**Background**

Our company hires out hosts for trade-fair stands. Clients want a life-size seated female android on a four-wheel powered chair. She greets visitors, speaks and gestures, then drives back to the store room. We build and maintain the fleet ourselves.

**Goals**

- Build 30 a year, at €30,000 each for parts and labour. One-off tooling is at most €25,000 in all.
- Speak with a moving mouth, blink, look around and smile.
- Turn the head 50° each way, bow 12° and raise either arm 100° forward, the arms at 60°/s or more.
- Carry 0.25 kg in each hand, with moving fingers.
- Perform eight hours a day on 230 V mains, with 1000 W for all systems.
- Drive unplugged at 1.2 m/s, 2 km a day, and turn on the spot.
- Let one technician reach the head's drives in ten minutes without undressing her.

**Constraints**

- Ready to drive, with armrests down and arms drawn in: at most 1200 mm long, 700 mm wide and 1550 mm high.
- At most 90 kg. Climb a 1:12 van ramp and clear 60 mm.
- Either armrest takes 500 N downward at its end. A 50 N pull on a fingertip must not break the hand or arm.
- Visitors touch her: at most 50 V DC in the figure. Emergency stop to ISO 13850, with all motor power off within 1 s.
- Dry halls, 10 to 30 °C.
- She wears bought women's clothes in size S, size 37 court shoes and 24 mm prosthetic eyes. Mains comes through an IEC C13 lead.
- Our shop has machining, welding, sheet work, plastics and rubber moulding, additive manufacture, upholstery and electronics benches. Outside firms offer casting, forging, extrusion, gear cutting, plating and volume moulding.

# The design

**What moves, and what only has to look right**

She never stands, so the legs need no drives. A bent 22 × 2 mm steel tube in foam and silicone fills each size 37 shoe and saves the price of jointed legs. The money goes above the hips: waist 2 axes, neck 3, each arm 6, each hand 5, face and jaw 12. That makes 39.

I size the arm stretched out level, with 0.25 kg in the palm 554 mm from the shoulder (268 + 228 + 58). I estimate the arm at 2.2 kg, centred 0.28 m out. The shoulder then needs 2.2 × 9.81 × 0.28 + 0.25 × 9.81 × 0.554 = 7.4 N m. The servo I want at the elbow gives 5 N m continuously, so it can't serve here too. Swing and lift get 15 N m strain-wave actuators with brakes. The elbow needs about 2.4 N m, and the arm twist no more than that with the elbow bent, so 5 N m suits both. Eight hours a day means judging by rated torque, not peak.

With both arms forward and a full bow, the waist needs about 24 N m. The bow drive is rated at 30 and has a brake. The turn axis is upright, so its 15 N m mostly accelerates the body.

Nodding takes about 0.5 N m and neck roll 0.8, against 1.5. Neck turn is tighter: I estimate that twisting the skin to the 60° end takes 1.2 of its 1.5 N m. That is why the neck skin is 1.5 mm thick and the face 3 mm.

The frame follows the drives. Two 5 mm aluminium spine plates carry the shoulders and are tied by a 12 mm milled beam. Brackets are bent from 3 or 4 mm sheet. The elbow, nod and bow axes have an idler bearing opposite the output, so those servos aren't left holding a fork by one side.

**Hands that visitors will pull**

Servos in the palm would keep the tendons short. But a micro servo with its drum is 32 mm deep, and the palm thins from 33 to about 26 mm before the knuckles, so five servos sit in each forearm and pull cords through PTFE liners. A 22 mm drum at 0.15 N m pulls 13.6 N. Less 3 N for the elastic return cord, and at a 4.6 mm arm, each joint gets 49 N mm. Four fingers hooked round a load 30 mm from their knuckles hold 6.5 N before friction and the stiffness of the skins. The load weighs 2.5 N.

The 50 N pull decides the bones. Sideways, 81 mm from the tip, a 5 × 7 mm shank sees 50 × 81 / (7 × 5² / 6) = 139 MPa. Printed resin would snap, so the bones are milled from 7075 and turn on hardened 3 mm pins. Resin is enough for the collars and the pads that shape the skin. The palm is resin too, but whether its finger sockets and wrist cheeks bear the pull has still to be worked out.

Resin isn't enough for the forearm rack, which holds the finger servos and ends in the wrist's tongue. The same sideways pull puts 50 × 191 / (20 × 9² / 6) = 35 MPa in the tongue's root, and 50 × 175 / (20 × 5² / 6) = 105 MPa where it thins to 5 mm, which is more than printed resin bears. Cast A356-T6 yields at about 165 MPa, so the rack is cast from it in one piece with the tongue, and no seat between them can fail. The 9 mm cuff above the tongue sees an estimated 30 MPa, and the two rails 50 × 283 / (2 × 4 × 20² / 6) = 27 MPa. The metal costs 0.1 kg an arm. Edges must be rounded where leads and liners pass, which the model doesn't show yet.

**A face on cords**

Eleven micro servos stand on a central keel. Three work the eye tilt and the lids through links. Eight pull cords to the eyes, brows, mouth corners and lips. Stiff rods to the mouth would have to pass the eyeballs, while liners bend round them. The lids run 0.4 mm off the 24 mm eyes. A larger servo moves the jaw.

The silicone face is buttoned on by its own headed studs, not glued to the skull. Under the wig the skull cap is a bare lid with two screws, so these eleven servos open from above. The jaw's servo lies lower, behind the face.

**The chair as ballast and cabinet**

Swivelling front castors would steer, but a 226 mm wheel with 40 mm of trail sweeps 153 mm about its pivot. From 264 mm off centre it would strike the chassis side at 213. I use fixed wheels with rollers round their rims and steer by the difference between the two rear motors. At the 90 kg limit a 1:12 ramp takes about 103 N, 30 N of it rolling drag, or 6.5 N m a wheel against 20. At 760°/s on a 126 mm radius she drives at 1.67 m/s.

The chassis is welded from laser-cut mild steel and box tube. It is cheap, and its weight sits low. The battery lies across the chair between the axles.

An armrest load of 500 N at 524 mm is 262 N m. Two 10 mm dowels 45 mm apart carry it into the back post at about 6 kN each, under 80 MPa in shear. The 16 mm stop pin, at 28 mm radius, takes 9.4 kN and 47 MPa. The post is worst loaded at its knee, at an estimated 200 MPa, so the posts are S355 and 8 mm thick. They run on under the seat as rails, and a box beam passes their moment to two columns.

**Where the 230 V stops**

A supply in the torso would shorten the heavy 24 V cable, but it would put mains where visitors touch. The 1000 W supply stays in a screwed compartment behind the seat support, and only 24 V and less climbs into the figure. Contactors and the main 24 V fuses share a closed box at the front. The stop circuit runs from the battery, so it works plugged in or not. It withdraws the drive enable at once and drops the contactors 0.5 s later. The button is behind the backrest at 850 mm.

The trunk cable rises through the seat pan to a power board in the chest. At the shoulder the arm loom lies in a bight round the swing drive. In the forearm a U-shaped loop rolls on a drum through 180° of twist and never bends tighter than 12 mm, three cable diameters.

**Thirty a year**

Five different body and arm shells, injection moulded at perhaps €10,000 a tool, would spend the tooling budget twice. So shells are printed: large ones in PETG, fine ones in resin, with flat screw seats and hollow bosses. Housings and brackets are laser-cut and bent, with inside radii of 1.25 thicknesses. Thin sheet gets clinch nuts. Parts that need more depth than sheet gives are milled, and round ones are turned. Only the forearm rack is cast, because no cutter reaches the pocket inside its drum. We print the patterns, so it needs no tool, and machine its seats, bores and threads afterwards. The skins need simple moulds, because soft silicone strips off undercuts such as the studs.

The chair is built first, from the welded frame up. The figure is built aside on its pelvis, with its arms, head and shells, then bolted to four seat spacers. Legs, clothes, wig and armrests follow. For a battery change, six side screws release the belly tray, which drops and slides out sideways.

**Against the brief**

- Size: met. 1043 mm from rear tyre to toe, 602 mm over the tyres, 1395 mm to the wig. With the right armrest raised she is about 1.23 m long, so it must be down for travel.
- Mass: met on an estimate of 70 kg. Clearance: met, 71 mm under the battery screws.
- Speed and ramp torque: met. Turning on the spot follows from the drive layout. Tipping on the ramp is to be tested.
- Range: met on paper. 2 km at 30 N is 17 Wh, perhaps 35 with losses, from 288 Wh.
- Motion: met in range, with head 60°, bow 15°, arm 120° at 90°/s. Head turn at its end has little torque to spare and is to be tested.
- Speech, blink, gaze and smile: drives provided; the look is to be tested.
- Hand load: met on torque at the shoulder and elbow. The wrist lifts an estimated 0.4 N m of its 0.8 before it bends its skin, so it is to be tested, as is the grip after cord friction and skin stiffness.
- Fingertip pull: missed. The shank, at 139 MPa against about 500 for 7075-T6, and the wrist's tongue, at 105 against 165, hold. The joint heels, at an estimated 350 MPa, and the 1.9 to 2.4 mm cheeks of the forks are to be tested. With the arm straight, 50 N puts about 8 N m on a wrist that peaks at 1.6, 20 on an elbow that peaks at 12 and 33 on a shoulder that peaks at 28, so the gears must give way unharmed. A curled fingertip that is pulled open puts about 2.4 N m (50 × 20 × 11 / 4.6 N mm) on a finger servo that peaks at 0.3. Every drive from the shoulder to the fingers must get a slipping clutch, set between working and peak torque, and room for these has to be worked out. The arm's joints need end stops too, which bear the pull, spare the looms and let a slipped joint find its zero again. Where the stops can sit depends on the clutches. The model has neither yet. The whole target is to be tested, and it is my least certain point.
- Armrest: met on paper, to be proof-loaded.
- Power: 230 V and 1000 W provided. The drives take an estimated 25 A at their ratings. All peaks together reach 39 A, and with the computer and charger that passes the supply's 42 A, so the motion controller must stagger them. Eight hours' heating is to be tested in a hall at 30 °C, and so is the daily wear of gears, cords and looms.
- Figure voltage: met, 24 V. Stop: designed for 0.5 s, to be timed. ISO 13850 also asks for at least performance level c, and the circuit's level must be calculated before release. Arm twists, elbows, wrists and neck have no brakes, and how fast they sink is to be tested.
- Ten-minute head access: to be tested. Of the servos in the head, the jaw's, behind the face, will take longest. The three neck drives lie inside a skin whose foot is bonded down, so a quick way to them has to be found.
- Shoes, eyes and mains lead: met by the chosen forms and inlet.
- Clothes: fit not shown. The skirt has a 200 × 236 mm opening for the seat mounts and a zip. But her chest is about 0.64 m round, and size S is cut for about 0.85, so she must be padded or the top and jacket taken in.
- Cost: not costed; parts, labour and tooling are still to be priced. Passive legs, graded servos, sheet metal and printed shells serve it, the cast racks and the clutches don't.

design.py (build123d, millimetres) builds the pieces and their assembly, and ends with product, the parts list, where each made piece names the folder of its shop programs. Its other words: bodies: what moves as one, the first standing still; joins: how the copies of a body hold; joints: a tree, each at 0 in the pose drawn; stops: copies that meet at the end of a range; loops: pins that close a linkage; couples: gears, screws, belts and cables; rolls: how it runs on the floor; cables: drawn only; order: each copy with the way it comes from, and how far; show: about six seconds of the product at work; along: threaded on before the wire is fixed; slings: cloth or cord fast to two bodies; bends: pressed aside as the other moves; yearly: how many are made in a year; spec: the ratings, loads, sizes and flows of such a product; drives: what moves each axis; tools: tool points with their payload. Part 1 of 6:

FILE: design.py
"""Seated exhibition android on a powered chair. x forward, y to her left, z up; origin on the floor under the rear axle."""

import functools
import math
from contextlib import contextmanager
from typing import NamedTuple

from build123d import *


X, Y, Z = Vector(1, 0, 0), Vector(0, 1, 0), Vector(0, 0, 1)
CUT, KEEP = Mode.SUBTRACT, Mode.INTERSECT
SIDES = {"right": -1, "left": 1}
FAR = 1500
ALL = (-FAR, FAR)
CLEARANCE = {2: 2.4, 2.5: 2.9, 3: 3.4, 4: 4.5, 5: 5.5, 6: 6.6, 8: 9}  # ISO 273 medium
PITCH = {2: 0.4, 2.5: 0.45, 3: 0.5, 4: 0.7, 5: 0.8, 6: 1, 8: 1.25}  # ISO 261 coarse


def polar(radius, angle, centre=(0, 0)):
    return centre[0] + radius * math.cos(math.radians(angle)), centre[1] + radius * math.sin(math.radians(angle))


def bolt_circle(diameter, count):
    return [polar(diameter / 2, (k + 0.5) * 360 / count) for k in range(count)]


def grid(xs, ys):
    return [(x, y) for x in xs for y in ys]


def both(size):
    return -size, size


def oblong(x, y, radius=0):
    return [(x[0], y[0], radius), (x[1], y[0], radius), (x[1], y[1], radius), (x[0], y[1], radius)]


def facing(origin, normal, along=None):
    """A place whose z points along the normal."""
    return Plane(origin, x_dir=along or (Z if abs(Vector(normal).X) > 0.9 else X), z_dir=normal).location


def point(place, *local):
    return (place * Pos(*local)).position


def heading(place, local):
    return point(place, *local) - place.position


# ---------------------------------------------------------------- axes

WAIST_X, WAIST_Z, BOW_RISE = 80, 715, 60
SHOULDER_RISE, SHOULDER_HALF = 300, 143
UPPER_ARM, FOREARM = 268, 228
NECK_X, ROLL_RISE, NOD_RISE = 30, 360, 100
PHALANGES = 40, 25, 20
# name: (angle as drawn, lowest, highest), from the upright pose with hanging arms
AXES = {
    "waist turn": (12, -25, 25), "waist bow": (-4, -5, 15),
    "neck roll": (0, -20, 20), "neck turn": (-8, -60, 60), "head nod": (4, -25, 25),
    "right shoulder swing": (53, -20, 120), "right shoulder lift": (37, 0, 80), "right arm twist": (-20, -60, 60),
    "right elbow": (53, 0, 120), "right forearm twist": (110, -65, 115), "right wrist": (0, -35, 35),
    "left shoulder swing": (-15, -20, 120), "left shoulder lift": (25, 0, 80), "left arm twist": (-18, -60, 60),
    "left elbow": (117, 0, 120), "left forearm twist": (66, -65, 115), "left wrist": (0, -35, 35),
}
CURL, EYE_PAN, JAW_OPEN, LIP_TURN = 80, 30, 18, 70
ARM_TORQUE, SMALL_TORQUE, MINI_TORQUE, MICRO_TORQUE = (5, 12), (1.5, 4.5), (0.8, 1.6), (0.15, 0.3)  # each servo's rated and peak N m
TENDON_ARM, FINGER_DRUM = 4.6, 11
# at the joint: rated and peak N m, degrees a second
RATINGS = {"wheel": (20, 45, 760, "brake"), "waist turn": (15, 34, 40), "waist bow": (30, 54, 30, "brake"),
           "neck roll": (*SMALL_TORQUE, 90), "neck turn": (*SMALL_TORQUE, 120), "head nod": (*SMALL_TORQUE, 120),
           "shoulder swing": (15, 28, 90, "brake"), "shoulder lift": (15, 28, 90, "brake"), "arm twist": (*ARM_TORQUE, 115), "elbow": (*ARM_TORQUE, 115),
           "forearm twist": (*SMALL_TORQUE, 150), "wrist": (*MINI_TORQUE, 150),
           "finger": (*(round(torque * TENDON_ARM / FINGER_DRUM, 3) for torque in MICRO_TORQUE), 150),
           "eye": (*MICRO_TORQUE, 300), "lids": (*MICRO_TORQUE, 500), "skin": (*MICRO_TORQUE, 300), "jaw": (*MINI_TORQUE, 200)}


def angle(axis):
    return AXES[axis][0]


def pose(angles):
    """Joint values for angles that are counted from the upright pose."""
    return {axis: value - (angle(axis) if axis in AXES else 0) for axis, value in angles.items()}


WORLD = Location()
WAIST = Pos(WAIST_X, 0, WAIST_Z) * Rot(0, 0, angle("waist turn"))
CHEST = WAIST * Pos(0, 0, BOW_RISE) * Rot(0, angle("waist bow"), 0)
NECK_BASE = CHEST * Pos(NECK_X, 0, ROLL_RISE)
NECK_ROLL = NECK_BASE * Rot(angle("neck roll"), 0, 0)
NECK_TURN = NECK_ROLL * Rot(0, 0, angle("neck turn")) * Pos(0, 0, NOD_RISE)
HEAD = NECK_TURN * Rot(0, angle("head nod"), 0)


class Arm:
    """The places of one arm's links. Each link hangs along -z, the thumb toward +x."""

    def __init__(self, side):
        s = SIDES[side]
        self.root = CHEST * Pos(0, s * SHOULDER_HALF, SHOULDER_RISE)
        self.swing = self.root * Rot(0, -angle(f"{side} shoulder swing"), 0)
        self.lift = self.swing * Rot(s * angle(f"{side} shoulder lift"), 0, 0)
        self.upper = self.lift * Rot(0, 0, s * angle(f"{side} arm twist"))
        self.elbow = self.upper * Pos(0, 0, -UPPER_ARM)
        self.fore = self.elbow * Rot(0, -angle(f"{side} elbow"), 0)
        self.rack = self.fore * Rot(0, 0, s * angle(f"{side} forearm twist"))
        self.wrist = self.rack * Pos(0, 0, -FOREARM)
        self.hand = self.wrist * Rot(-s * angle(f"{side} wrist"), 0, 0)


ARMS = {side: Arm(side) for side in SIDES}

# ---------------------------------------------------------------- the chair's outside

WHEELBASE = 497
REAR_RADIUS, REAR_WIDTH, REAR_Y, RIM_RADIUS, TREAD_BLOCKS = 126, 78, 262, 80, 18
FRONT_RADIUS, ROLLER_D, FRONT_Y, ROLLERS = 113, 54, 264, 14
GUARD_WALL, GUARD_OUT, GUARD_LIP = 4, 286, (10, 5)  # the outer edge rolls down: width, drop
DECK_TOP, DECK_HALF, DECK_WALL, DECK_SEAM = 268, 220, 2.5, 290
DECK_PINHOLES = grid((DECK_SEAM + 5,), (222, 231))
DECK_BACK, DECK_FRONT, WING_IN, DECK_NOSE = -45, 588, 172, 90
REFLECTOR_X, REFLECTOR_Y = 522.6, 72
DECK_RELIEF, PLINTH_BACK, PLINTH_FRONT, PLINTH_HALF, SCOOP_TOP = 0.8, 328, 63.5, 211, 250  # the front is an angle on the nose
METER_AT, METER_BEZEL, METER_BODY = (-63, 341), (48, 29, 2.5), (45, 26, 18)  # y, z; width, height, depth
POCKET_AT, POCKET, POCKET_MOUTH, POCKET_FLOOR, POCKET_EYE = (149, 299.5), (44, 28, 11), (34, 20), (8, 6, 9), 4  # behind a facet's window: y, z; width, height, depth
SEAT_TOP, PAN_RIM = 536, 490
PAN_CHEEK, PAN_CHEEK_X = 16, (135, 190)  # the rim rises toward the back
ARMREST_X, ARMREST_Z, ARMREST_Y, ARMREST_WIDTH = 0, 660, 221, 38
ARMREST_ANGLE = {"right": 117, "left": 0}
ARMREST_SEAM = (-11, -10)
ARMREST_ON_BED = 28.5  # so turned, an armrest lies on its side across the printer's bed, and its layers run along it
ARMRESTS = {side: Pos(ARMREST_X, s * ARMREST_Y, ARMREST_Z) * Rot(0, -ARMREST_ANGLE[side], 0) for side, s in SIDES.items()}
LEG_Y = 56

# ---------------------------------------------------------------- the chair's frame

BEND_RADIUS = 1.25  # inside, in thicknesses
WEB_Y, WEB = 213, 4
WEB_IN, WEB_TOP, WEB_LOW = WEB_Y - WEB, DECK_TOP - DECK_WALL, 72
# behind the wheels, the sill and the deck
WEB_WINDOWS = [((62, 108), (86, 208)), ((392, 450), (86, 186)), ((194, 220), (150, 204)), ((240, 300), (178, 202)),
               *((x, (231, 252)) for x in ((100, 228), (248, 360), (380, 510)))]
DECK_SCREW_Y, DECK_SCREWS = 197, {"rear": (112, 160, 208), "front": (370, 430, 490)}
AXLES = {"rear": (0, REAR_RADIUS), "front": (WHEELBASE, FRONT_RADIUS)}
GUARD_RADIUS, GUARD_SPAN, GUARD_FLANGE = {"rear": 147, "front": 129}, {"rear": (8, 128), "front": (26, 150)}, 24
GUARD_SCREWS, GUARD_SCREW_INSET = {"rear": (25, 55), "front": (70, 130)}, 15
SILL_X, SILL_Z, SILL_SCREWS = (150, 376), (142, 212), [(183, 177), (343, 177)]
CROSS_X, CROSS_Z, CROSS_TUBE, TUBE_WALL = 270, 190, (80, 40), 2
NOSE_X, NOSE_Z, NOSE_D = 578, 204, 35
COLUMN_Y, COLUMN_TUBE = 138, (60, 30)
SEAT_PLATE_Z, SEAT_PLATE = 462, 5
PAN_THINNING, PAN_COAT = 0.25, 0.07  # forming draws the sides thinner than the floor, which lies on the seat plate's powder coat
PAN_Z, PAN_WALL, PAN_SCREWS = SEAT_PLATE_Z + SEAT_PLATE, 3, grid((160, 380), both(135))
SHELF_Z, SHELF_SPAN, SHELF_X, SHELF, SHELF_LIP = 225, (-85, 115), {"rear": 118, "front": 440}, 2, 35
SHELVES = {"rear": Pos(SHELF_X["rear"], 0, SHELF_Z), "front": Pos(SHELF_X["front"], 0, SHELF_Z) * Rot(0, 0, 180)}
# name: (shelf, place on it)
SHELF_UNITS = {"Power supply": ("rear", Rot(0, 0, -90)), "Drive controller": ("rear", Pos(0, 0, -SHELF) * Rot(180, 0, 0)),
               "Computer": ("front", Pos(18, -105, -SHELF) * Rot(180, 0, 0))}
BOX_X, BOX_HALF, BOX_TOP, BOX_SHEET, BOX_RISE, BOX_LEDGE = (327, 517), 147, 362, 1.5, 8, 20
BOX_FLOOR, BOX_MIDDLE = SHELF_Z + BOX_RISE + BOX_SHEET, sum(BOX_X) / 2
BOX_FEET, BOX_LID_SCREWS = grid([BOX_MIDDLE + x for x in both(83)], both(124)), grid((15, 75), both(BOX_HALF - 12))
BOX_LIDS = [Pos(BOX_MIDDLE, 0, BOX_TOP) * Rot(0, 0, turn) for turn in (0, 180)]
# name: (x, y, the way that its terminals look)
BOX_UNITS = {name: Pos(x, y, BOX_FLOOR) * Rot(0, 0, turn) for name, (x, y, turn) in {
    "Fuse block": (374, -86, 0), "Battery fuse block": (364, -26, 0), "First contactor": (364, 24, 0), "Second contactor": (378, 102, 0),
    "Charger": (476, -98, 180), "Traction contactor": (482, -54, 180), "Safety controller": (462, 26, 180), "Precharge relay": (490, 68, 180),
    "Precharge resistor": (490, 103, 180)}.items()}
# each grommet's z points into the box
BOX_GROMMETS = {"supply": facing((BOX_X[0], -92, 305), X), "control": facing((BOX_X[0], 26, 332), X), "trunk": facing((BOX_X[0], 111.5, 320), X),
                "battery": facing((470, -15, BOX_FLOOR - BOX_SHEET), Z), "traction": facing((412, -15, BOX_FLOOR - BOX_SHEET), Z),
                "meter": facing((BOX_X[1], METER_AT[0], 335), -X)}
PANEL_HOLE, PANEL_GROMMET = 20, (15, 25, 2)  # the grommet's bore, flange and lip
END_PLATE_X, END_PLATE_Z = (-42, 560), (WEB_LOW + 4, 184)
BELLY_X, BELLY_Z, BELLY, BELLY_SCREWS = (150, 375), 74, 2, [(x, 92) for x in (170, 265, 360)]
BELLY_HALF, BATTERY_X = WEB_IN - 0.5, 290
BRAKE_LEVER_X, BRAKE_SLOT = (200, 204), ((193, 211), (REAR_RADIUS - 26, REAR_RADIUS + 9))
FOOTPLATE_X, FOOTPLATE_HALF, FOOTPLATE_Z, FOOTPLATE_SCREWS = (596, 800), 164, (96, 116), [(608, 106), (640, 106)]
MAT_MARGIN, MAT, HANGER, FOOTPLATE_EDGE = 14, 3, 6, 5
BACK_POST_Y, BACK_POST, BACK_BAR, BACK_SHEET = 174, 8, 6, 3
SEAT_BEAM_Z, SEAT_PLATE_BACK = SEAT_PLATE_Z - COLUMN_TUBE[1], 96
RAIL_LOW, RAIL_END = SEAT_PLATE_Z - 46, CROSS_X + COLUMN_TUBE[0] / 2 + 4  # each back post runs on under the seat plate as a rail
VALANCE_X, VALANCE_Z, VALANCE = (114, 264), (420, SEAT_PLATE_Z - 1), 10
BACK_BAR_Z, BACK_SCREWS = (652, 700), grid(both(110), (662, 690))
HINGE_DOWELS, HINGE_DOWEL, HINGE_SCREWS = [(-34, -17), (9, -30)], (10, 26), [(-30, -1), (-13, -28)]
STOP_RADIUS, STOP_PIN, STOP_ANGLE, STOP_PLAY, PIVOT_D = 28, (16, 22), 25, 0.5, 20
ARMREST_EDGE, ARMREST_PLATE, ARMREST_SCREWS = 1.5, 15, [(60, 36), (165, 22), (262, 44), (278, 33), (305, 8)]
ARMREST_POCKETS, ARMREST_POCKET_DEPTH = [((72, 154), (10, 48)), ((176, 251), (10, 50))], 17  # behind the core
ARMREST_CORE = [(-22, -16, 10), (10, -19, 10), (140, 5, 100), (332, 2, 4), (322, 32, 8), (285, 51, 30), (140, 63, 200), (55, 49, 50), (-22, 21, 8)]
POD_TONGUE, ARMREST_WAY = [(332, 3, 20), (400, 3, 20), (440, 15, 3), (440, 22, 2), (388, 22, 4), (380, 30, 4), (325, 30, 8)], (-6, 14)
POD_PLATE_X, POD_PLATE_Z, POD_SCREW_X, POD_SCREW_Y, POD_SCREW_DEPTH = (355, 393), (-5.5, -3.5), (361, 387), 14, 10
POST_COVER_SCREW, CORE_Y = (68, 520), (ARMREST_WIDTH - ARMREST_PLATE) / 2
HINGE_FLOOR, STOP_DEPTH, PIVOT_LENGTH, PIVOT_HEAD, PIVOT_FLANGE, PIVOT_SPIGOT = 8.5, 7.5, ARMREST_PLATE + 0.6, 2.5, 26, 15
JOYSTICK_AT, CAMERA_FOOT, CAMERA_SCREWS = (408, 0, 24), 5, [(-12, y) for y in both(10)]
JOYSTICK_SCREWS = [(x, -1) for x in both(11)]
SEAT_POST_D, PELVIS_BOLTS, TRUNK, TRUNK_HOLE = 20, grid((112, 272), both(100)), (190, 0), 22
BOLT_WAY, BEAM_BOLT_WAYS = 16, [(x - CROSS_X, y + BACK_POST_Y) for x, y in PELVIS_BOLTS[2:]]
GEARBOX, GEARBOX_BOLTS, AXLE_D, KEY = (88, 88, 68), grid(both(32), both(32)), 17, (5, 5, 16)  # key to DIN 6885
RIM_HALF, RIM_WALL, RIM_DISC, TYRE_BORE = 33, 5, (12, 30), 0.98 * RIM_RADIUS
RIM_BEAD = [(0, -11), (3, -8)]  # the ridge that keeps the tyre from walking off: rise, z
FRONT_HUB_HALF, HUB_CAP, AXLE_CAP = 18, 4, 3
HOUSING_SHEET, FRONT_HOUSING_TOP, FRONT_WALL_X = 1.5, 464, (562, 520)
EARTH_STUD, HOUSING_EARTH, LID_EARTH = (-70, -70), (-80, 352), (100, -80)
PLUG_AT, PLUG_HEIGHT, COUPLER_LENGTH = (-475, -172, 18), 56, 50
INLET_MOUTH, COUPLER_DEPTH = (16, 24), 17  # IEC 60320 C13 in C14, without its keying corners
INLET_WINDOW, INLET_SOCKET_X = (48, 28), -13  # socket, fuse drawer and rocker lie side by side in the window
COUPLER_GRIP = 0.05
EARTH_RINGS = {"Earth lock washer": (4.3, 8, 0.5), "Earth lug": (4.3, 12, 0.8)}
REAR_WALL_X, REAR_HOUSING_TOP, REAR_SHELF = 2, 386, 6
LID_TOP, LID_KNEE, LID_FRONT = REAR_HOUSING_TOP - HOUSING_SHEET, (122, 155), (237, 133, 298)  # x, half width, z
LID_NOTCH, LID_NOTCH_AT = 11, (-100, 238)  # the 24 V lead slips up it into a hole, and a grommet is pushed in along the lead
TRUNK_CLIP, LEAD_CLIP = (180, 618), (52, 492)

# ---------------------------------------------------------------- bought units


class Actuator(NamedTuple):
    """A round geared servo: the output's face is z = 0 and the case hangs below it. Both ends have the same tapped holes."""
    diameter: float
    length: float
    output: float
    circle: float
    count: int
    thread: float
    pilot: float
    recess: float = 0  # the seat of an idler in its back
    brake: tuple = ()  # diameter and height of a brake that stands out of its back

    @property
    def holes(self):
        return [(y, x) for x, y in bolt_circle(self.circle, self.count)]


TURN_DRIVE, BOW_DRIVE = Actuator(92, 56, 10, 80, 8, 5, 60), Actuator(92, 74, 10, 80, 8, 5, 60)
SHOULDER_DRIVE = Actuator(57, 50, 8, 42, 6, 4, 30, brake=(30, 14))
ARM_SERVO, SMALL_SERVO = Actuator(44, 44, 6, 28, 4, 3, 10, recess=2), Actuator(34, 30, 6, 22, 4, 3, 10, recess=3)
ACTUATORS = {"Turn drive": TURN_DRIVE, "Bow drive": BOW_DRIVE, "Shoulder drive": SHOULDER_DRIVE, "Arm servo": ARM_SERVO, "Small servo": SMALL_SERVO}
PILOT_HEIGHT, SEAM, PRESS, SLIP, GLUE_GAP, LEAD_IN = 1.5, 0.3, 0.02, 0.03, 0.05, 0.3
SHELL_STUDS = -23, -13  # tapped holes in the small servo's sides
MINI_CASE, MINI_HORN, MINI_HOLES, MINI_HORN_HOLES = ((-10, 24), (-10, 10), (-26, -3.8)), (16, 3.5), grid((-4, 18), both(6)), bolt_circle(11, 4)
MICRO_CASE, MICRO_EARS, MICRO_EAR = ((-16.7, 6.1), (-6.1, 6.1), (-15.9, 6.8)), [(-19.2, 0), (8.6, 0)], 2.5
MICRO_COLLAR, MICRO_SPLINE, HORN_Z, CRANK = 10.8, 4.8, (13.2, 15), 11
DRUM_RADIUS, DRUM_Z, DRUM_HALF = 4, 14.5, 1.6
STANDOFFS, NUTS = {2: (4, 2, 5, 3), 3: (5.5, 3, 8, 6), 4: (7, 4, BOX_RISE, 8)}, {4: (7, 4, 3.2), 8: (13, 8, 6.8)}  # across flats, thread, length, stud
CLINCH_NUTS, CLINCH_SHANK = {3: (4.2, 6.3, 1.5), 4: (5.4, 7.9, 2)}, 0.9  # hole, body, height
GROMMET = 17, 27, 2, 0.6  # bore, flange, lip, bead
CLIP_BORES, CLIP_STRAP = {"Lead clip": 4, "Trunk clip": 16}, (10, 1)  # width, thickness
BEARINGS, BEARING_FLANGE = {"F688": (8, 16, 5), "6002": (15, 32, 9)}, (18, 1.1)
IDLER_BORE, IDLER_SEAT, IDLER_SCREW, IDLER_HOLE = BEARINGS["F688"][0], BEARINGS["F688"][1] - PRESS / 2, 3, 7
IDLER_REACH, IDLER_SLEEVE = 13.5, (14.8, 1)  # from the sleeve's foot to the bearing's flange; the sleeve's shank and head
CAP_HEADS = {2: (3.8, 2, 1.5)}
SCREW_HEADS = {3: (5.7, 1.65, 2), 4: (7.6, 2.2, 2.5), 5: (9.5, 2.75, 3), 6: (10.5, 3.3, 4), 8: (14, 4.4, 5), 2.9: (5.5, 2.4, 0)}


class Unit(NamedTuple):
    """A boxed electrical unit that stands on z = 0, with tapped holes in its base and its terminals at +x."""
    size: tuple
    thread: float
    grams: float
    sold_as: str
    finish: str = "black paint"

    @property
    def holes(self):
        return grid(both(self.size[0] / 2 - 2 * self.thread), both(self.size[1] / 2 - 2 * self.thread))


UNITS = {
    "Battery": Unit((290, 150, 56), 5, 3100, "lithium battery pack 24 V 12 Ah with protection board, thermistor and 40 A fuse"),
    "Drive controller": Unit((150, 90, 42), 4, 520, "wheelchair motor controller 24 V, 2 x 25 A, with brake outputs, enable input and its own isolating relay"),
    "Power supply": Unit((240, 115, 41), 4, 1700, "enclosed fanless power supply 24 V 1000 W, 42 A, 240 x 115 x 41, with terminal cover", "aluminium"),
    "Fuse block": Unit((80, 64, 30), 3, 90, "blade fuse block 32 V with cover; fuses 40 A, 5 A, 3 A and 2 A", "black plastic"),
    "Battery fuse block": Unit((60, 48, 30), 3, 60, "blade fuse block 32 V with cover; fuses 40 A, 5 A and 3 A", "black plastic"),
    "Charger": Unit((70, 40, 24), 3, 80, "DC charger for a lithium pack, 24 V in, 29.4 V 2 A out, with reverse current blocking", "aluminium"),
    "Computer": Unit((150, 128, 52), 4, 800, "fanless mini computer 24 V 40 W with wireless link"),
    "Mains inlet": Unit((58, 48, 40), 3, 90, "IEC C14 inlet filter 230 V 6 A with switch, fuse and insulating cover", "black plastic"),
    "Stop station": Unit((60, 60, 36), 3, 120, "emergency stop station, 30 mm head, twist release, 2 NC", "yellow plastic"),
    "Key station": Unit((70, 44, 30), 3, 90, "control station 24 V 2 A with a key switch and a reset button", "black plastic"),
    "Safety controller": Unit((100, 45, 120), 3, 240,
                              "safety controller 24 V (19 to 30) 4 W: two-channel stop, monitored reset, contactor feedback, 6 timed outputs of 2 A"),
    **{f"{which} contactor": Unit((60, 44, 50), 4, 130, "sealed DC contactor 50 A, coil 24 V 4 W with suppressor, mirror contact", "black plastic")
       for which in ("First", "Second", "Traction")},
    "Precharge relay": Unit((44, 30, 36), 3, 45, "force-guided relay 16 A, coil 24 V 1 W with suppressor, mirror contact", "black plastic"),
    "Precharge resistor": Unit((44, 30, 16), 3, 30, "wirewound resistor 2.2 ohm 50 W in an aluminium case", "aluminium"),
    "Converter 12 V": Unit((74, 74, 30), 3, 260, "DC converter 24 V to 12 V, 10 A", "aluminium"),
    "Converter 6 V": Unit((74, 74, 30), 3, 280, "DC converter 24 V to 6 V, 20 A", "aluminium"),
    "Motion controller": Unit((66, 72, 22), 3, 90, "motion controller 24 V 3 W with Ethernet, CAN and serial servo bus"),
    "Amplifier": Unit((36, 52, 16), 3, 40, "audio amplifier 24 V 5 W"),
}
TERMINAL_COVERS = {"Power supply": "Supply terminal cover", "Mains inlet": "Inlet terminal cover"}
COVER_GLANDS = {"Power supply": {-30: 6.4, 10: 10.4}, "Mains inlet": {-11: 3.4, 0: 6.4, 7: 3.4, 12: 3.4}}  # y: diameter
FAN_SIZE, FAN_HOLES, FAN_Z = (40, 10), grid(both(16), both(16)), 240
SPEAKER_SIZE, SPEAKER_HOLES, SPEAKER_Z = (52, 22), grid(both(21), both(21)), 236
POWER_BOARD, POWER_BOARD_HOLES, POWER_BOARD_Z = (116, 92), grid(both(53), both(41)), 142
POWER_PLUGS = {"supply": (-49, 0), "logic": (-51, 24), "waist": (-50, -24), "6 V": (30, -40), "12 V": (8, -40), "controller": (-30, 40),
               "amplifier": (-10, 40), "fan": (2, 40), "left arm": (48, -23), "head": (48, 0), "face": (19, 40), "right arm": (48, 23)}
SERVO_BOARD, SERVO_BOARD_HOLES, BOARD = (38, 38), [(-16, -16), (16, 16)], 1.6

# ---------------------------------------------------------------- the figure's frame

PELVIS_Z, PELVIS_SHEET = SEAT_TOP + 5, 4
HIP_BOLTS, LEG_PLATE, LEG_TUBE, LEG_BEND, TOE_PIN = [(200, 588), (255, 590)], 8, (22, 2), 45, (6, (850, 172))
HIP_PAD_Z, PELVIS_WINDOW = (PELVIS_Z + 12, 702), (34, (132, 596))
THIGH = [(182, 570, 8), (345, 563, 6), (345, 617, 6), (182, 608, 8)]
LEG_LINE = [(292, 590), (482, 590), (545, 446), (700, 270), (726, 212), (806, 180)]  # hip, knee, calf, ankle, heel, ball of the foot
SPINE_Y, SPINE, SPINE_HALF = 46, 5, 36
YOKE_BASE, YOKE_WALL, YOKE_SINK, YOKE_RECESS = 7, 15, 3, 5.5
YOKE_SCREWS = [hole for hole in TURN_DRIVE.holes if hole[1] > -20]
BEAM_Z, BEAM_HALF, BEAM_SCREWS = (SHOULDER_RISE + 25, SHOULDER_RISE + 37), 28, [(x, SHOULDER_RISE + 31) for x in both(20)]
TRAY_X, TRAY_Z, TRAY, TRAY_SCREW_X, TRAY_SCREW_Z = 45, (49, 266), 3, 26, (80, 250)
TRAY_UNITS = {"front": {"Converter 6 V": 166, "Converter 12 V": 86}, "back": {"Motion controller": 112, "Amplifier": 184}}
BODY_SCREW_Y, BODY_SCREW_Z, BODY_SPLIT_X, BELLY_TOP = 40, (70, 256), 8, 126
COLLAR_SCREWS, COLLAR_FLOOR, WELL_FLOOR = [(0, y) for y in both(33)], 3, 4
ARM_SHEET, NECK_SHEET = 4, 3
SWING_RISE = SHOULDER_HALF - SPINE_Y - SPINE - SHOULDER_DRIVE.length
LIFT_FACE, LIFT_RISE, ELBOW_RISE, FOREARM_YOKE = 22, 40, 46, 42
HUMERUS = UPPER_ARM - LIFT_RISE - ARM_SERVO.length - ELBOW_RISE
HUMERUS_D, HUMERUS_BORE, ARM_SHELL_SCREWS, KEY_WAY = 18, 9.8, (-125, -175), 7
ARM_LOOM, FOREARM_LOOM, CABLE_BEND = 6, 4, 3  # two diameters, and the least radius of a bend in diameters
ROLL_BRACKET, HEAD_YOKE = 27, 25
NOD_BRACKET = NOD_RISE - ROLL_BRACKET - SMALL_SERVO.length
NECK_FOOT_X = NECK_X - SMALL_SERVO.length - NECK_SHEET
RACK_TOP, RACK_FLANGE, RACK_RAIL, CUFF_FLANGE = -FOREARM_YOKE - SMALL_SERVO.length, 6, (both(10), (20, 24)), (53, -193)
RACK_WEB, EAR_BOSS, RACK_BOARD_Z, FINGER_SERVO_Z, CUFF_DISC = 2, 7, -98, [-124 - 14 * k for k in range(5)], (-202, -197)
# The forearm's loom rolls in a U between the shell and a drum on the rack; its two legs make so many degrees together
LOOP_DRUM, LOOP_FOOT, LOOP_PATH, LOOP_Z, LOOP_LEGS = 24, -110, 26.6, (-75, -103), 130
WRIST_FACE, TONGUE, TONGUE_ROOT, TONGUE_FLOOR, WRIST_CHEEK, WRIST_PIN = 13, 5, 9, 2.8, (-22.3, -18.3), (5, 10)
TENDON_X, TENDON_Y = dict(zip(("thumb", "index", "middle", "ring", "little"), (9, 6, 3, -5, -10))), 13
TENDON_GATES = {"thumb": (16.5, -7), "index": (18, -11), "middle": (14.5, -13), "ring": (-14.5, -13), "little": (-18, -12)}  # in the cuff ring
CORD, RETURN_CORD, LINER, CORD_WAY, LINER_SOCKET, KNUCKLE_SOCKET = 0.6, 1, 2, 1.3, (2.2, 2.5), 21
TENDON_STROKE = 10.7  # cord taken in to curl one joint fully; of the servo's 270 degrees a whole finger takes 167, and making up for the wrist 73
CORD_CLAMP = 0, 7  # the screw on a drum under which the cord is drawn tight
POST, COLLARS, COLLAR_LENGTH, THUMB_ROLL = 9.5, (14.2, 13.6, 12.6, 11), 6, -35
FINGER_SKIN, HAND_SKIN, SKIN_GRIP, SKIN_STRETCH = 1.1, 2, 0.16, 0.4
FINGER_PIN, FINGER_TONGUES, FINGER_FORKS, FINGER_PLAY = 3, (5, 5, 4), (10, 10, 8), 0.1  # widths joint by joint; a pin is as long as its fork is wide
KNUCKLE_BOND = 0.1  # epoxy on each side of a knuckle's shank; it takes up the printed palm's scatter
BONE, BONE_CORNER, FORK_END, KNUCKLE_SHANK, TIP_BONE, TIP_KNOT = 7, 1, 3, (6, 30), 14, (1.8, -9)
FINGER_HEEL = 4  # a tongue's square heel meets the floor of its fork when the joint is straight

# the face's mechanism, about the nod axis
HEAD_DECK, KEEL, SKULL_SPLIT, SKULL_TAB_Y, SKULL_SCREWS = 2, 3, 1, 54, {"cap": (-7, 40), "front": (17, 40)}
HEAD_DECK_TOP = HEAD_YOKE + HEAD_DECK
KEEL_FRONT, KEEL_NOSE, KEEL_TOP = 44, 80.5, 130
# the ribs on which the skull's halves rest against the keel's edge, so that neither turns about its two screws
SKULL_RIB, SKULL_RIB_PLAY, FOREHEAD_RIB, GUM_RIB, CROWN_RIB = 6, 0.2, (108, 116), (-6, -2), (-FAR, 32)
HEAD_BORE, HEAD_BORES, HEAD_GROMMET = 14, grid((0,), both(36)), (11, 17, 1.5)  # the grommet's bore, flange and lip
# the headed studs that button the skins on: the x of the seat under the head, y, z
SKIN_STUD, STUD_HEAD, STUD_BOSS = 6, (9, 2), 11
SKIN_STUDS = {"front": [*((x, y, z) for x, half, z in ((60, 14, 102), (63, 44, 22)) for y in both(half)), (72, 0, 62), (79, 0, 24)], "jaw": [(72, 0, -44.5)]}
# Seen from the side, under the wig: the edge at which the skins end and the bare skull cap begins, and the rim of the cap's lap inside the scalp
CROWN_EDGE, CAP_RIM, CAP_WALL = [(-100, 54), (-20, 32), (16, 33), (44, 64), (44, 116), (70, 160)], [(-100, 14), (-50, 33), (-36, 33), (-36, 28), (-20, 28), (-20, 22), (SKULL_SPLIT - 0.2, 22)], 2.4
HEAD_BOARDS, KEEL_SCREWS, DECK_FIXINGS = [(-33.5, y) for y in both(21)], [(x, 12) for x in both(8)], [(x, -7) for x in both(8)]
EYE_X, EYE_Y, EYE_Z, EYE_RADIUS, MOUTH_Z = 62, 31, 46, 12, -21
EYE = EYE_X, EYE_Z
LINK, LINK_SHEET, LINK_Y, EYE_AXLE = 44, 1.5, KEEL / 2 + HORN_Z[1], (3, 36)
# name: (side, direction of the link, direction of both cranks, range)
EYE_LINKS = {"eye tilt": (-1, 180, 270, [-20, 20]), "lower lids": (-1, 160, 112, [0, 15]), "upper lids": (1, 138, 95, [-40, 10])}
# on her left: the tab on the skin that a cord is tied through, the way it is pulled, and how far
SKIN_PULLS = {"brow": ((69.5, 28, 69), (-1, 0, 2), 5), "mouth corner": ((73.5, 28, -20), (-3, 3, 5), 8)}
SKIN_TAB, LINER_LUG = 5, (6.5, 10)
CORD_SERVOS = {"left eye servo": (1, (-26, 61)), "right eye servo": (-1, (-26, 76)), "left brow": (1, (-17, 91)), "right brow": (-1, (20, 91)),
               "upper lip": (1, (20, 106)), "lower lip": (-1, (-17, 106)), "left mouth corner": (1, (-17, 121)), "right mouth corner": (-1, (20, 121))}
JAW_AXIS, JAW_Y, JAW_ARM, CHIN_CUP = (34, 2), KEEL / 2 - MINI_CASE[2][0], 3, ((71, FAR), both(19), (-FAR, -36))
CRADLE_HUB, LID_HUBS = 10.7, {"lower lids": (11, 13.7), "upper lids": (14, 18.4)}
CRADLE_Z, EYE_FLAT, EYE_PULLEY = (-18.5, -15.5), -11.5, 4
EYE_CORD_Z, CRADLE_LUG, LINER_STOP, STOP_FOOT, LIP_CORD = CRADLE_Z[0] - 1.7, (-11, -6), (11, 15), 2.5, (-5, 1.5)
EYE_SPINDLE, EYE_BUSH, AXLE_BORE = 2.96, (3, 4.5, 6), 3.2  # the bush is reamed, so an eye strays 0.1 in it and 0.2 on the axle; the lids' gap is 0.4
HARD_DOWELS = {"Finger pin": (FINGER_PIN, FINGER_FORKS[0]), "Fingertip pin": (FINGER_PIN, FINGER_FORKS[2])}
DOWELS = {"Eye axle": EYE_AXLE, "Stop pin": STOP_PIN, "Hinge dowel": HINGE_DOWEL, "Wrist pin": WRIST_PIN}
TEETH_X, TEETH_HEIGHT, UPPER_GUM, LOWER_GUM = 69, 10, -9.5, -35.5

# ---------------------------------------------------------------- features


def outline(corners):
    """A flat face through corners (x, y, z) or (x, y, z, radius)."""
    spots, runs = [Vector(c[:3]) for c in corners], []
    for k, corner in enumerate(corners):
        here, radius = spots[k], corner[3] if len(corner) > 3 else 0
        back, on = (spots[k - 1] - here).normalized(), (spots[(k + 1) % len(spots)] - here).normalized()
        if radius:
            half = math.radians(back.get_angle(on)) / 2
            leg = radius / math.tan(half)
            runs.append([here + back * leg, here + (back + on).normalized() * (radius / math.sin(half) - radius), here + on * leg])
        else:
            runs.append([here])
    edges = []
    for run, following in zip(runs, runs[1:] + runs[:1]):
        if len(run) == 3:
            edges.append(Edge.make_three_point_arc(*run))
        if (following[0] - run[-1]).length > 1e-6:
            edges.append(Edge.make_line(run[-1], following[0]))
    return Face(Wire(edges))


def slab(corners, axis, span):
    """An outline, given on the other two axes in x, y, z order, drawn along the axis over the span."""
    k, (low, high) = "xyz".index(axis), sorted(span)
    return Solid.extrude(outline([(*c[:k], low, *c[k:]) for c in corners]), (X, Y, Z)[k] * (high - low))


def prism(corners, axis, span, mode=Mode.ADD):
    add(slab(corners, axis, span), mode=mode)


def block(x, y, z, mode=Mode.ADD):
    prism(oblong(x, y), "z", z, mode)


def cylinders(diameter, axis, span, centres=((0, 0),)):
    k, (low, high) = "xyz".index(axis), sorted(span)
    return [Solid.make_cylinder(diameter / 2, high - low, Plane((*c[:k], low, *c[k:]), z_dir=(X, Y, Z)[k])) for c in centres]


def bosses(diameter, axis, span, centres=((0, 0),)):
    add(cylinders(diameter, axis, span, centres))


def holes(diameter, axis, span, centres=((0, 0),)):
    add(cylinders(diameter, axis, span, centres), mode=CUT)


def spun(profile):
    """A profile of (r, z) or (r, z, radius) revolved about z."""
    return Solid.revolve(outline([(c[0], 0, *c[1:]) for c in profile]), 360, Axis.Z)


def revolved(profile, mode=Mode.ADD):
    add(spun(profile), mode=mode)


def folded(thickness, side, base, *flanges):
    """Bent sheet. base: the corners of one face, with the metal toward side. A flange is (number of the panel
    that it hangs on, its corners); its first two corners lie on the fold."""
    radius = thickness * BEND_RADIUS
    faces = [outline(base)]
    normals = [faces[0].normal_at() * math.copysign(1, faces[0].normal_at().dot(side))]
    bends = []
    for parent, corners in flanges:
        face, up, a, b = outline(corners), normals[parent], Vector(corners[0][:3]), Vector(corners[1][:3])
        along = (b - a).normalized()
        out = along.cross(up) * math.copysign(1, along.cross(up).dot(a - faces[parent].center()))
        leg = (face.center() - a - along * (face.center() - a).dot(along)).normalized()
        angle, hinge = out.get_angle(leg), out.cross(leg).normalized()
        reach = radius + thickness if leg.dot(up) > 0 else -radius
        setback = abs(reach) * math.tan(math.radians(angle) / 2)

        def strip(way, over):
            return outline([tuple(p) for p in (a - along * over - way, b + along * over - way, b + along * over + way * setback,
                    a - along * over + way * setback)])

        face = face.cut(strip(leg, FAR)).face()
        faces[parent] = faces[parent].cut(strip(-out, 1.5 * thickness)).face()
        ends = sorted((Vector(v) - a).dot(along) for v in face.vertices() if abs((Vector(v) - a).dot(leg) - setback) < 1e-4)
        p, q = (a - out * setback + along * s for s in (ends[0], ends[-1]))
        section = outline([tuple(v) for v in (p, q, q + up * thickness, p + up * thickness)])
        bends.append(Solid.revolve(section, angle, Axis(p + up * reach, hinge)))
        faces.append(face)
        normals.append(up.rotate(Axis((0, 0, 0), hinge), angle))
    add([Solid.extrude(face, normal * thickness) for face, normal in zip(faces, normals)] + bends)


def graded(rows, step):
    """Rows at even steps, on curves that pass through the given ones and never overshoot them."""
    gaps = [math.hypot(max(math.dist(a[:2], b[:2]), math.dist(a[2:4], b[2:4])), b[4] - a[4]) for a, b in zip(rows, rows[1:])]
    rates = [[(v - u) / h for u, v in zip(a, b)] for a, b, h in zip(rows, rows[1:], gaps)]
    slopes = [rates[0], *([2 * p * q / (p + q) if p * q > 0 else 0 for p, q in zip(a, b)] for a, b in zip(rates, rates[1:])), rates[-1]]
    count, out = max(round(sum(gaps) / step), 5), []
    for i in range(count + 1):
        s, k = i * sum(gaps) / count, 0
        while k < len(gaps) - 1 and s > gaps[k]:
            s, k = s - gaps[k], k + 1
        t, h = s / gaps[k], gaps[k]
        out.append([(1 + 2 * t) * (1 - t) ** 2 * a + t * (1 - t) ** 2 * h * p + t * t * (3 - 2 * t) * b + t * t * (t - 1) * h * q
                    for a, b, p, q in zip(rows[k], rows[k + 1], slopes[k], slopes[k + 1])])
    return out


def level(z, back, front, half, *fullness):
    return back, z, front, z, half, *fullness


def mound(*offsets):
    """A smooth hill of height 1; each offset is a distance from its top over its spread."""
    return math.exp(-sum(v * v for v in offsets))


def enclosed(faces):
    body = Solid(Shell(faces))
    return body if body.volume > 0 else Solid(body.wrapped.Reversed())


class Sculpt:
    """A flowing body, lofted through rows (x, z of one edge, x, z of the other, half width in y, fullness at each edge).
    Fullness 2 is an ellipse, 6 nearly square. relief(point) raises the surface and warp(point) moves it;
    closed says which ends a shell covers, and crowd gathers the points of a ring toward its second edge."""

    def __init__(self, rows, step=15, around=24, closed=(False, False), relief=None, warp=None, crowd=0):
        self.rows = [(*r[:6], r[-1]) for r in rows]
        self.step, self.around, self.closed, self.relief, self.warp, self.crowd = step, around, closed, relief, warp, crowd

    def ring(self, xa, za, xb, zb, half, full_a, full_b):
        middle, reach, spots = Vector(xa + xb, 0, za + zb) / 2, Vector(xb - xa, 0, zb - za) / 2, []
        for k in range(self.around):
            turn = math.tau * k / self.around - math.pi
            c, s = polar(1, math.degrees(turn - self.crowd * math.sin(turn)))
            power = full_b if c > 0 else full_a
            spots.append(middle + (reach * c + Y * (half * s)) * (abs(c) ** power + abs(s) ** power) ** (-1 / power))
        return spots

    def raised(self, rings, height):
        """The rings moved along the surface's normal; the end rings stay flat."""
        last = len(rings) - 1
        normals = [[(ring[(k + 1) % self.around] - ring[k - 1]).cross(rings[min(i + 1, last)][k] - rings[max(i - 1, 0)][k]).normalized()
                    for k in range(self.around)] for i, ring in enumerate(rings)]
        outward = -math.copysign(1, normals[last // 2][self.around // 4].Y)
        moved = [[p + n * (outward * height(p)) for p, n in zip(ring, ways)] for ring, ways in zip(rings, normals)]
        for end, closed in zip((0, last), self.closed):
            a, b, c, d = rings[end][::self.around // 4]
            square = (c - a).cross(d - b).normalized()
            lifts = [(q - p).dot(square) for p, q in zip(rings[end], moved[end])]
            moved[end] = [q + square * (closed * sum(lifts) / self.around - lift) for q, lift in zip(moved[end], lifts)]
        return moved

    def sections(self, inset):
        rings, half = [self.ring(*row) for row in graded(self.rows, self.step)], self.around // 2
        if self.relief:
            rings = self.raised(rings, self.relief)
        if self.warp:
            rings = [[self.warp(p) for p in ring] for ring in rings]
        if inset:
            rings = self.raised(rings, lambda p: -inset)
        return [[Edge.make_spline((2 * r)[k:k + half + 1], [(r[(j + 1) % self.around] - r[j - 1]) / 2 for j in (k, k + half)],
                                  parameters=list(range(half + 1)), scale=False) for k in (0, half)] for r in rings]

    @functools.cache
    def faces(self, inset):
        """The right and the left flank, then the two ends."""
        sections = self.sections(inset)
        if self.warp:
            return list(Solid.make_loft([Wire(pair) for pair in sections]).faces())
        return [Shell.make_loft([Wire([pair[k]]) for pair in sections]).face() for k in (0, 1)] + [Face(Wire(sections[end])) for end in (0, -1)]

    def solid(self, inset=0):
        return enclosed(self.faces(inset))

    def right_half(self, inset=0):
        flank = self.faces(inset)[0]
        seams, rims = [[edge for edge in flank.edges() if (abs(edge.position_at(0.5).Y) < 0.01) == wanted] for wanted in (True, False)]
        chords = [Edge.make_line(rim @ 0, rim @ 1) for rim in rims]
        return enclosed([flank, Face(Wire(seams + chords)), *(Face(Wire(pair)) for pair in zip(rims, chords))])

    def shell(self, wall, inset=0):
        outer, inner = self.faces(inset), self.faces(inset + wall)
        faces = outer[:2] + inner[:2]
        for cap, floor, closed in zip(outer[2:], inner[2:], self.closed):
            faces += [cap, floor] if closed else [Face(cap.outer_wire(), [floor.outer_wire()])]
        return enclosed(faces)


def mirrored(part):
    with BuildPart() as other:
        add(part.mirror(Plane.XZ))
    return other.part


# ---------------------------------------------------------------- sculpted forms

CLOTH, SKIN, SHELL_WALL = 1.2, 3, 2  # the skins are silicone of 10 Shore A
STITCH, NAIL = (1.2, 0.4), (8, 10, 0.3)  # a seam's width and depth; a nail's width, length and rise
NECK_SKIN, NECK_LAP, LAP_LENGTH = 1.5, 2.5, 9  # so thin that turning the neck to its end takes 1.2 N m


def features(p, flesh=1):
    """Nose, lips, chin, cheeks and eye sockets; flesh is the share of nose and lips that is wanted."""
    y, z = abs(p.Y), p.Z
    nose = 16 * mound(y / (9.5 - max(z - 8, 0) / 16), (z - 8) / (24 if z > 8 else 8)) + 6.5 * mound((y - 12) / 5.5, (z - 5) / 6)
    bow = y * y / 220
    lips = 5.5 * mound(y / 19, (z - MOUTH_Z - 6 + bow) / 4.5) + 6.5 * mound(y / 16, (z - MOUTH_Z + 7.5 - bow) / 5) - 2 * mound((y - 25) / 6, (z - MOUTH_Z) / 7)
    chin = 2.5 * mound(y / 16, (z + 47) / 8)
    cheeks = 3.5 * mound((y - 38) / 19, (z - 14) / 20)
    sockets = -3.5 * mound((y - 15) / 7, (z - EYE_Z) / 11) - 1.5 * mound((y - EYE_Y) / 16, (z - EYE_Z - 12) / 4)
    return (flesh * (nose + max(lips, 0)) + min(lips, 0) + chin + cheeks + sockets) * (p.X > 30 and z < 90)


CRANIUM = [level(62, -86, 83, 68, 2.2, 2.6), level(80, -86, 81, 69, 2.2, 2.4), level(103, -79, 73, 64, 2.1), level(125, -63, 55, 51, 2),
           level(140, -42, 32, 33, 2), level(147, -21, 11, 14, 2)]
NECK_TOP = (-48, -22, 38, -62, 42, 2)
HEAD_ROWS = [NECK_TOP, (-48.5, -17, 44, -57.5, 43, 2), (-50, -11, 58, -56, 45.5, 2, 1.9), (-52, -6, 74, -58, 49, 2, 1.8), (-55, -2, 84, -53, 53, 2, 1.8),
             (-58, 3, 87, -43, 57, 2, 1.9),
             (-62, 8, 88, -33, 60, 2, 2), (-67, 15, 90, -20, 63, 2, 2.1), (-72, 22, 89, -8, 65, 2, 2.25), (-77, 31, 86, 5, 67, 2.1, 2.45),
             (-81, 41, 84, 20, 68, 2.2, 2.6), (-84, 52, 81, 44, 68, 2.2, 2.7), *CRANIUM]
FACE = Sculpt(HEAD_ROWS, 4, 64, (False, True), features, crowd=0.6)
FACE_BONE = Sculpt(HEAD_ROWS, 4, 64, (False, True), lambda p: features(p, 0.4), crowd=0.6)
SKULL = Sculpt(HEAD_ROWS, 10, 32, (False, True))
NECK = Sculpt([(-57, -103, 45, -122, 66, 2), (-54, -92, 39, -110, 53, 2), (-51, -73, 35, -93, 44, 2), (-49, -46, 34, -76, 41, 2), NECK_TOP], 9)


def strands(p):
    turn = math.atan2(p.Y, p.X)
    return (0.7 * math.cos(19 * turn) + 0.5 * math.cos(11 * turn)) * min(max((150 - p.Z) / 60, 0), 1)


WIG = Sculpt([(-104, -72, 92, -50, 90, 2.2, 3), (-108, -20, 93, -10, 90, 2.2, 2.9), level(30, -106, 94, 86, 2.2, 2.7), level(62, -102, 93, 83, 2.2, 2.5),
              level(95, -94, 85, 77, 2.1, 2.2), level(125, -77, 66, 64, 2), level(146, -54, 42, 44, 2), level(157, -30, 18, 22, 2),
              level(160, -12, 0, 6, 2)], 14, 80, relief=strands)
WIG_CAP = Sculpt([(-88, -76, 88, -56, 76, 2.2, 3), level(0, -88, 88, 73, 2.2, 2.9), *CRANIUM], 12, 32)
FRINGE_Z, FACE_HALF = 61, 62

# torso, about the bow axis
SKIRT_WAIST = level(706, 20, 212, 134, 2.6, 2.3)
SEATED = CHEST.inverse() * Pos(WAIST_X, 0, WAIST_Z + BOW_RISE)


def seated(p):
    """The cloth lies square with the hips below the waist, and follows the turned chest above it."""
    share = min(max((70 - p.Z) / 130, 0), 1)
    return p + (point(SEATED, *p) - p) * (share * share * (3 - 2 * share))


TORSO_ROWS = [level(SKIRT_WAIST[1] - WAIST_Z - BOW_RISE, SKIRT_WAIST[0] - WAIST_X, SKIRT_WAIST[2] - WAIST_X, *SKIRT_WAIST[4:]),
              level(0, -60, 122, 117, 2.9, 2.3), level(60, -59, 120, 111, 2.8, 2.3), level(130, -61, 120, 110, 2.8, 2.5),
              level(195, -67, 122, 111, 2.8, 2.9), level(235, -71, 116, 113, 2.8, 2.9), level(280, -70, 94, 120, 2.8, 2.6), (-62, 322, 81, 308, 122, 2.6),
              (-50, 350, 74, 324, 104, 2.2), (-39, 363, 69, 337, 70, 2)]
TORSO = Sculpt(TORSO_ROWS, 16, 32, warp=seated)
FLANK_HALVES = 105, 100, 100, 108  # the shells' flanks leave room for a hanging arm with its sleeve, the jacket and the top
FLANKS = [(*row[:4], half, *row[5:]) for row, half in zip(TORSO_ROWS[3:7], FLANK_HALVES)]
BODY = Sculpt([level(0, -52, 104, 100, 2.6, 2.3), level(60, -56, 116, 107, 2.8, 2.3), *FLANKS, *TORSO_ROWS[7:]], 16, 32)
ARMHOLE_D, ARMHOLE_Z = 90, SHOULDER_RISE - 3


def drape(p):
    return 2 * math.sin(9 * math.atan2(p.Y, p.X - 30)) * mound((p.Z + 130) / 90) * min(abs(p.Y) / 120, 1) ** 2


JACKET = Sculpt([(-70, -122, 182, -118, 190, 5, 3.4), (-66, -62, 152, -70, 165, 4, 2.9), level(0, -65, 134, 139, 3.3, 2.7), level(60, -63, 128, 122, 3.1, 2.6),
                 level(130, -66, 127, 117, 3, 2.7), level(195, -71, 128, 116, 3, 3), level(235, -72.2, 121, 119, 3, 3), level(280, -71.2, 100, 130, 3, 2.7),
                 (-66, 326, 86, 312, 144, 2.8, 2.5), (-55, 357, 80, 332, 130, 2.3), (-42, 368, 73, 342, 72, 2)], 16, 48, relief=drape, warp=seated)


def creases(p):
    across = (p.X - 0.9 * (p.Z - 600) + 0.5 * abs(p.Y)) / 13
    return 2.5 * (1 + math.sin(across)) * mound((p.X - 270) / 120) * min(max((p.Z - 545) / 30, 0), 1) * min(max((690 - p.Z) / 25, 0), 1)


SKIRT_ROWS = [SKIRT_WAIST, (21, 660, 226, 684, 156, 2.8, 2.4), (34, 600, 236, 672, 170, 3, 2.6), (78, 545, 244, 667, 175, 3.6, 2.8),
              (160, 536, 254, 662, 172, 4.5, 3), (270, 536, 290, 660, 156, 4.5, 3.4), (340, 537, 368, 655, 139, 4.5, 4), (402, 537, 440, 651, 123, 4.5, 4.5)]
SKIRT = Sculpt(SKIRT_ROWS, 13, 48, relief=creases)
HIPS = Sculpt(SKIRT_ROWS[:6], 18, 32)

# leg: behind, then in front
LEG_ROWS = [(300, 543, 300, 649, 54, 2.3), (380, 542, 400, 647, 54, 2.2), (425, 540, 463, 643, 52, 2.1), (444, 535, 508, 619, 50, 2.1),
            (452, 522, 536, 570, 47, 2.1),
            (462, 478, 561, 524, 48, 2.1, 2), (488, 420, 592, 474, 50, 2.1, 1.9), (556, 358, 633, 410, 43, 2.1, 1.9), (636, 294, 685, 334, 32, 2),
            (677, 250, 722, 289, 27, 2),
            (680, 221, 747, 265, 28, 2), (688, 188, 766, 247, 30, 2.4, 2), (740, 175, 788, 229, 32, 3, 2), (795, 153, 818, 207, 37, 3.5, 2),
            (835, 152, 844, 193, 36, 3.5, 2.2),
            (866, 158, 867, 186, 26, 3, 2.2), (884, 164, 884, 182, 14, 2)]
LEG = Sculpt(LEG_ROWS, 16, 24, (False, True))
SHOE = Sculpt([(671, 200, 671, 226, 7, 2), (676, 184, 674, 246, 21, 2.6), (696, 178, 690, 262, 33, 3.4), (740, 168, 740, 262, 37, 4, 3),
               (793, 146, 795, 236, 42, 4.5, 2.4),
               (835, 146, 839, 202, 41, 4.5, 2.3), (872, 154, 872, 191, 30, 4, 2.3), (900, 165, 900, 187, 15, 3, 2.2), (917, 176, 917, 185, 4, 2)], 10, 24)

SLEEVE_SEAM, CUFF = 118, 230


def sleeve_form(bend):
    """The sleeve below its seam, about the elbow, with the folds that gather in the crook."""
    def across(turn, along, behind, ahead, half, fullness=2):
        place = Rot(0, -turn, 0)
        a, b = point(place, -behind, 0, along), point(place, ahead, 0, along)
        return a.X, a.Z, b.X, b.Z, half, fullness

    crook = 37 / math.cos(math.radians(bend / 2))
    clear = 39 * math.tan(math.radians(bend / 2)) + 32
    lower = Rot(0, bend, 0)
    point_of_elbow = [(*across(turn, 0, 37, 0, 0)[:2], *across(*inner, 0, ahead, 44, 2.4)[2:])
                      for turn, inner, ahead in ((0, (0, clear - 22), 38), (bend / 2, (bend / 2, 0), crook), (bend, (bend, 22 - clear), 37))]

    def folds(p):
        q = point(lower, *p)
        return (2.6 * (1 + math.sin((q.Z + 1.1 * q.X) / 7.5)) * mound((q.Z + 70) / 38, (q.X - 35) / 42)
                + 2 * (1 + math.sin((p.Z - 0.8 * p.X) / 7)) * mound((p.Z - 55) / 30, (p.X - 40) / 35))

    return Sculpt([across(0, UPPER_ARM - SLEEVE_SEAM, 41, 41, 41), across(0, clear, 40, 39, 41), *point_of_elbow, across(bend, -clear, 38, 36, 40),
                   across(bend, -135, 35, 35, 35), across(bend, -180, 33, 33, 33), across(bend, -CUFF, 39, 31, 33)], 10, 24, relief=folds)

SLEEVE_HEAD = Sculpt([level(-SLEEVE_SEAM, -41, 41, 41, 2), level(-100, -41, 41, 41, 2), level(-55, -47, 47, 44, 2), level(0, -52, 52, 47, 2.2),
                      level(26, -47, 47, 44, 2.3),
                      level(43, -33, 33, 31, 2.2), level(50, -12, 12, 12, 2)], 8, 24, (False, True),
                     lambda p: 4 * mound((p.Z + 62 - 0.5 * p.X) / 10, (p.X - 25) / 35))

# hand, about the wrist: knuckle x, z and splay
KNUCKLES = {"index": (28, -80, 4), "middle": (9.3, -80, 0), "ring": (-9.3, -78, -3), "little": (-28, -73, -7)}
THUMB_ROOT, THUMB_SPREAD, THUMB_TILT, THUMB_REACH = (9, 0, -12), 33, 27, 48
HAND = Sculpt([level(31, -27, 27, 22, 2.2), level(10, -26, 26, 19, 2.6), level(-10, -28, 28, 18.5, 2.8), level(-32, -35, 35, 17, 2.8),
               (-38.5, -48, 38.5, -53, 14.5, 3.4),
               (-39, -59, 39, -66, 12.5, 4.5), (-38, -66, 38, -75, 11, 5.5)], 8, 32, (False, True))

BACK_LINE = (62, 512), (-34, 640), (-34, 900)  # the front of the back shell: foot, crease and top
BACK_HALF, BACK_PAD = 172, 28
ARMREST = Sculpt([(-34, -10, -34, 18, 10, 3), (-26, -22, -26, 29, 17, 5), (4, -27, 4, 42, 19, 6), (60, -16, 60, 59, 19, 6), (140, -4, 140, 72, 19, 6),
                  (240, -3, 240, 67, 19, 6), (310, -6, 296, 58, 19, 6), (350, -6, 336, 38, 18, 6)], 14, 32, (True, True))
POD = Sculpt([(350, -6, 336, 38, 20, 4), (375, -7, 360, 44, 26, 4), (425, 0, 408, 51, 28, 4), (472, 23, 455, 61, 28, 4), (508, 55, 492, 77, 27, 4),
              (524, 82, 514, 91, 23, 3.5)], 12, 32, (False, True))


# ---------------------------------------------------------------- skins, clothes and wig


def lens(half_width, above, below, centre, x_from):
    """An almond-shaped opening, drawn forward along x."""
    y, z = centre
    ends = (x_from, y - half_width, z), (x_from, y + half_width, z)
    almond = Face(Wire([Edge.make_three_point_arc(ends[0], (x_from, y, z + rise), ends[1]) for rise in (above, -below)]))
    return Solid.extrude(almond.fillet_2d(0.8, almond.vertices()), X * (115 - x_from))


def face_openings():
    return [*(lens(15, 6, 4.5, (y, EYE_Z), EYE_X) for y in both(EYE_Y)), lens(24, 2.2, 3.2, (0, MOUTH_Z), 70),
            *(lens(3.6, 1.4, 1.4, (y, 2), 86) for y in both(7))]  # eyes, mouth and nostrils


def eye_sockets():
    return [Pos(EYE_X, y, EYE_Z) * Rot(0, 0, 180) * Solid.make_sphere(EYE_RADIUS + 2) for y in both(EYE_Y)]


def skin_pulls():
    """Each tab's place, with z the way it is pulled, and its stroke."""
    return {f"{side} {name}": (facing((x, s * y, z), (way[0], s * way[1], way[2]), Vector(way[2], 0, -way[0])), stroke)
            for name, ((x, y, z), way, stroke) in SKIN_PULLS.items() for side, s in SIDES.items()}


def skin_studs(*groups):
    (head, height), neck = STUD_HEAD, SKIN_STUD / 2 + SKIN_GRIP
    stud = spun([(0, -height - 1), (neck - 1, -height - 1), (head / 2, -1), (head / 2, 0), (neck, 0), (neck, 30), (0, 30)])
    return [facing(spot, X * spot[0]) * stud for name in groups for spot in SKIN_STUDS[name]]


def face_roots():
    """The studs and tabs on the inside of the face."""
    tabs = [cylinders(SKIN_TAB, "x", (x - SKIN_TAB / 2, x + 30), [(y, z)])[0] for x, y, z in (place.position for place, _ in skin_pulls().values())]
    return skin_studs("front", "jaw") + tabs


def within(form, solids):
    return form.intersect(Compound(solids)).solids()


def neck_lap(inset=NECK_SKIN):
    """The top of the neck, inside its skin."""
    with BuildPart() as lap:
        add(NECK.solid(inset))
        add(end_face(*NECK_TOP) * slab(oblong(both(70), both(70)), "z", both(LAP_LENGTH)), mode=KEEP)
    return lap.part


def head_skin():
    """Face and scalp end in a lap that the neck's skin is drawn over."""
    add(neck_lap())
    add(NECK.solid(NECK_SKIN + NECK_LAP), mode=CUT)
    add(FACE.shell(SKIN))


def crown_opening(gap=0):
    """What lies behind and above the skins' edge."""
    edge = shifted(CROWN_EDGE, -gap, gap)
    return slab([*edge, (edge[0][0], edge[-1][1])], "y", both(100))


def make_face_skin():
    with BuildPart() as skin:
        head_skin()
        block((SKULL_SPLIT, FAR), ALL, ALL, KEEP)
        add(crown_opening(), mode=CUT)
        add(within(FACE.solid(SKIN / 2), face_roots()))
        add(face_openings(), mode=CUT)
        add(eye_sockets(), mode=CUT)
    return skin.part


def make_scalp_skin():
    with BuildPart() as skin:  # a band round the nape; its open top and its seam with the face lie under the wig
        head_skin()
        add(crown_opening(), mode=CUT)
        block((-FAR, SKULL_SPLIT), ALL, ALL, KEEP)
    return skin.part.fix()


def make_neck_skin():
    with BuildPart() as skin:  # it is moulded apart, and cured onto a lap of the face and the scalp with the same silicone
        add(NECK.shell(NECK_SKIN))
    return skin.part


def make_wig():
    with BuildPart() as wig:
        add(WIG.solid())
        add(WIG_CAP.solid(), mode=CUT)
        prism([(-FACE_HALF, -90), (-FACE_HALF, FRINGE_Z - 3, 8), (0, FRINGE_Z + 2, 200), (FACE_HALF, FRINGE_Z - 3, 8), (FACE_HALF, -90)], "x", (10, 130), CUT)
        prism([(70, -90), (58, 0, 150), (66, FRINGE_Z - 4, 6), (130, FRINGE_Z - 4), (130, -90)], "y", ALL, CUT)  # the side locks fall behind the cheeks
    return wig.part


def armholes():
    for s in SIDES.values():
        holes(ARMHOLE_D, "y", (s * 70, s * 200), [(0, ARMHOLE_Z)])


def seams(form, *blades, depth=STITCH[1]):
    """Seams, sunk into a form's surface where thin blades cross it."""
    for blade in blades:
        add(blade.cut(form.solid(depth)).solids(), mode=CUT)


def hem(form, width):
    """The blade of the stitching that runs so far from a form's last edge."""
    edge, before = (end_face(*row) for row in form.rows[:-3:-1])
    z = math.copysign(width, (edge.inverse() * before).position.Z)
    return edge * cylinders(4 * form.rows[-1][4], "z", (z, z + STITCH[0]))[0]


def seam_line(line, axis, span):
    """The blade of a seam that is seen along an axis."""
    return slab(line + [(a + STITCH[0], b + STITCH[0], *rest) for a, b, *rest in line[::-1]], axis, span)


def make_top():
    with BuildPart() as top:
        add(TORSO.shell(CLOTH))
        seams(TORSO, hem(TORSO, 3))  # the neckline's binding
        armholes()
    return top.part


def make_jacket():
    with BuildPart() as jacket:
        add(JACKET.shell(CLOTH))
        panel = seam_line([(110, -150), (84, 30, 400), (92, 190, 120), (30, 280)], "y", ALL)
        seams(JACKET, panel, seam_line([(10, -150), (12, 60, 900), (0, 280)], "y", ALL))  # princess and side seams
        armholes()
        edge = [(176, -150), (150, -122, 20), (112, -50, 150), (82, 110, 500), (58, 250, 200), (62, 380)]
        prism(edge + [(-y, *rest) for y, *rest in edge[::-1]], "x", (30, 250), CUT)  # open front
    return jacket.part
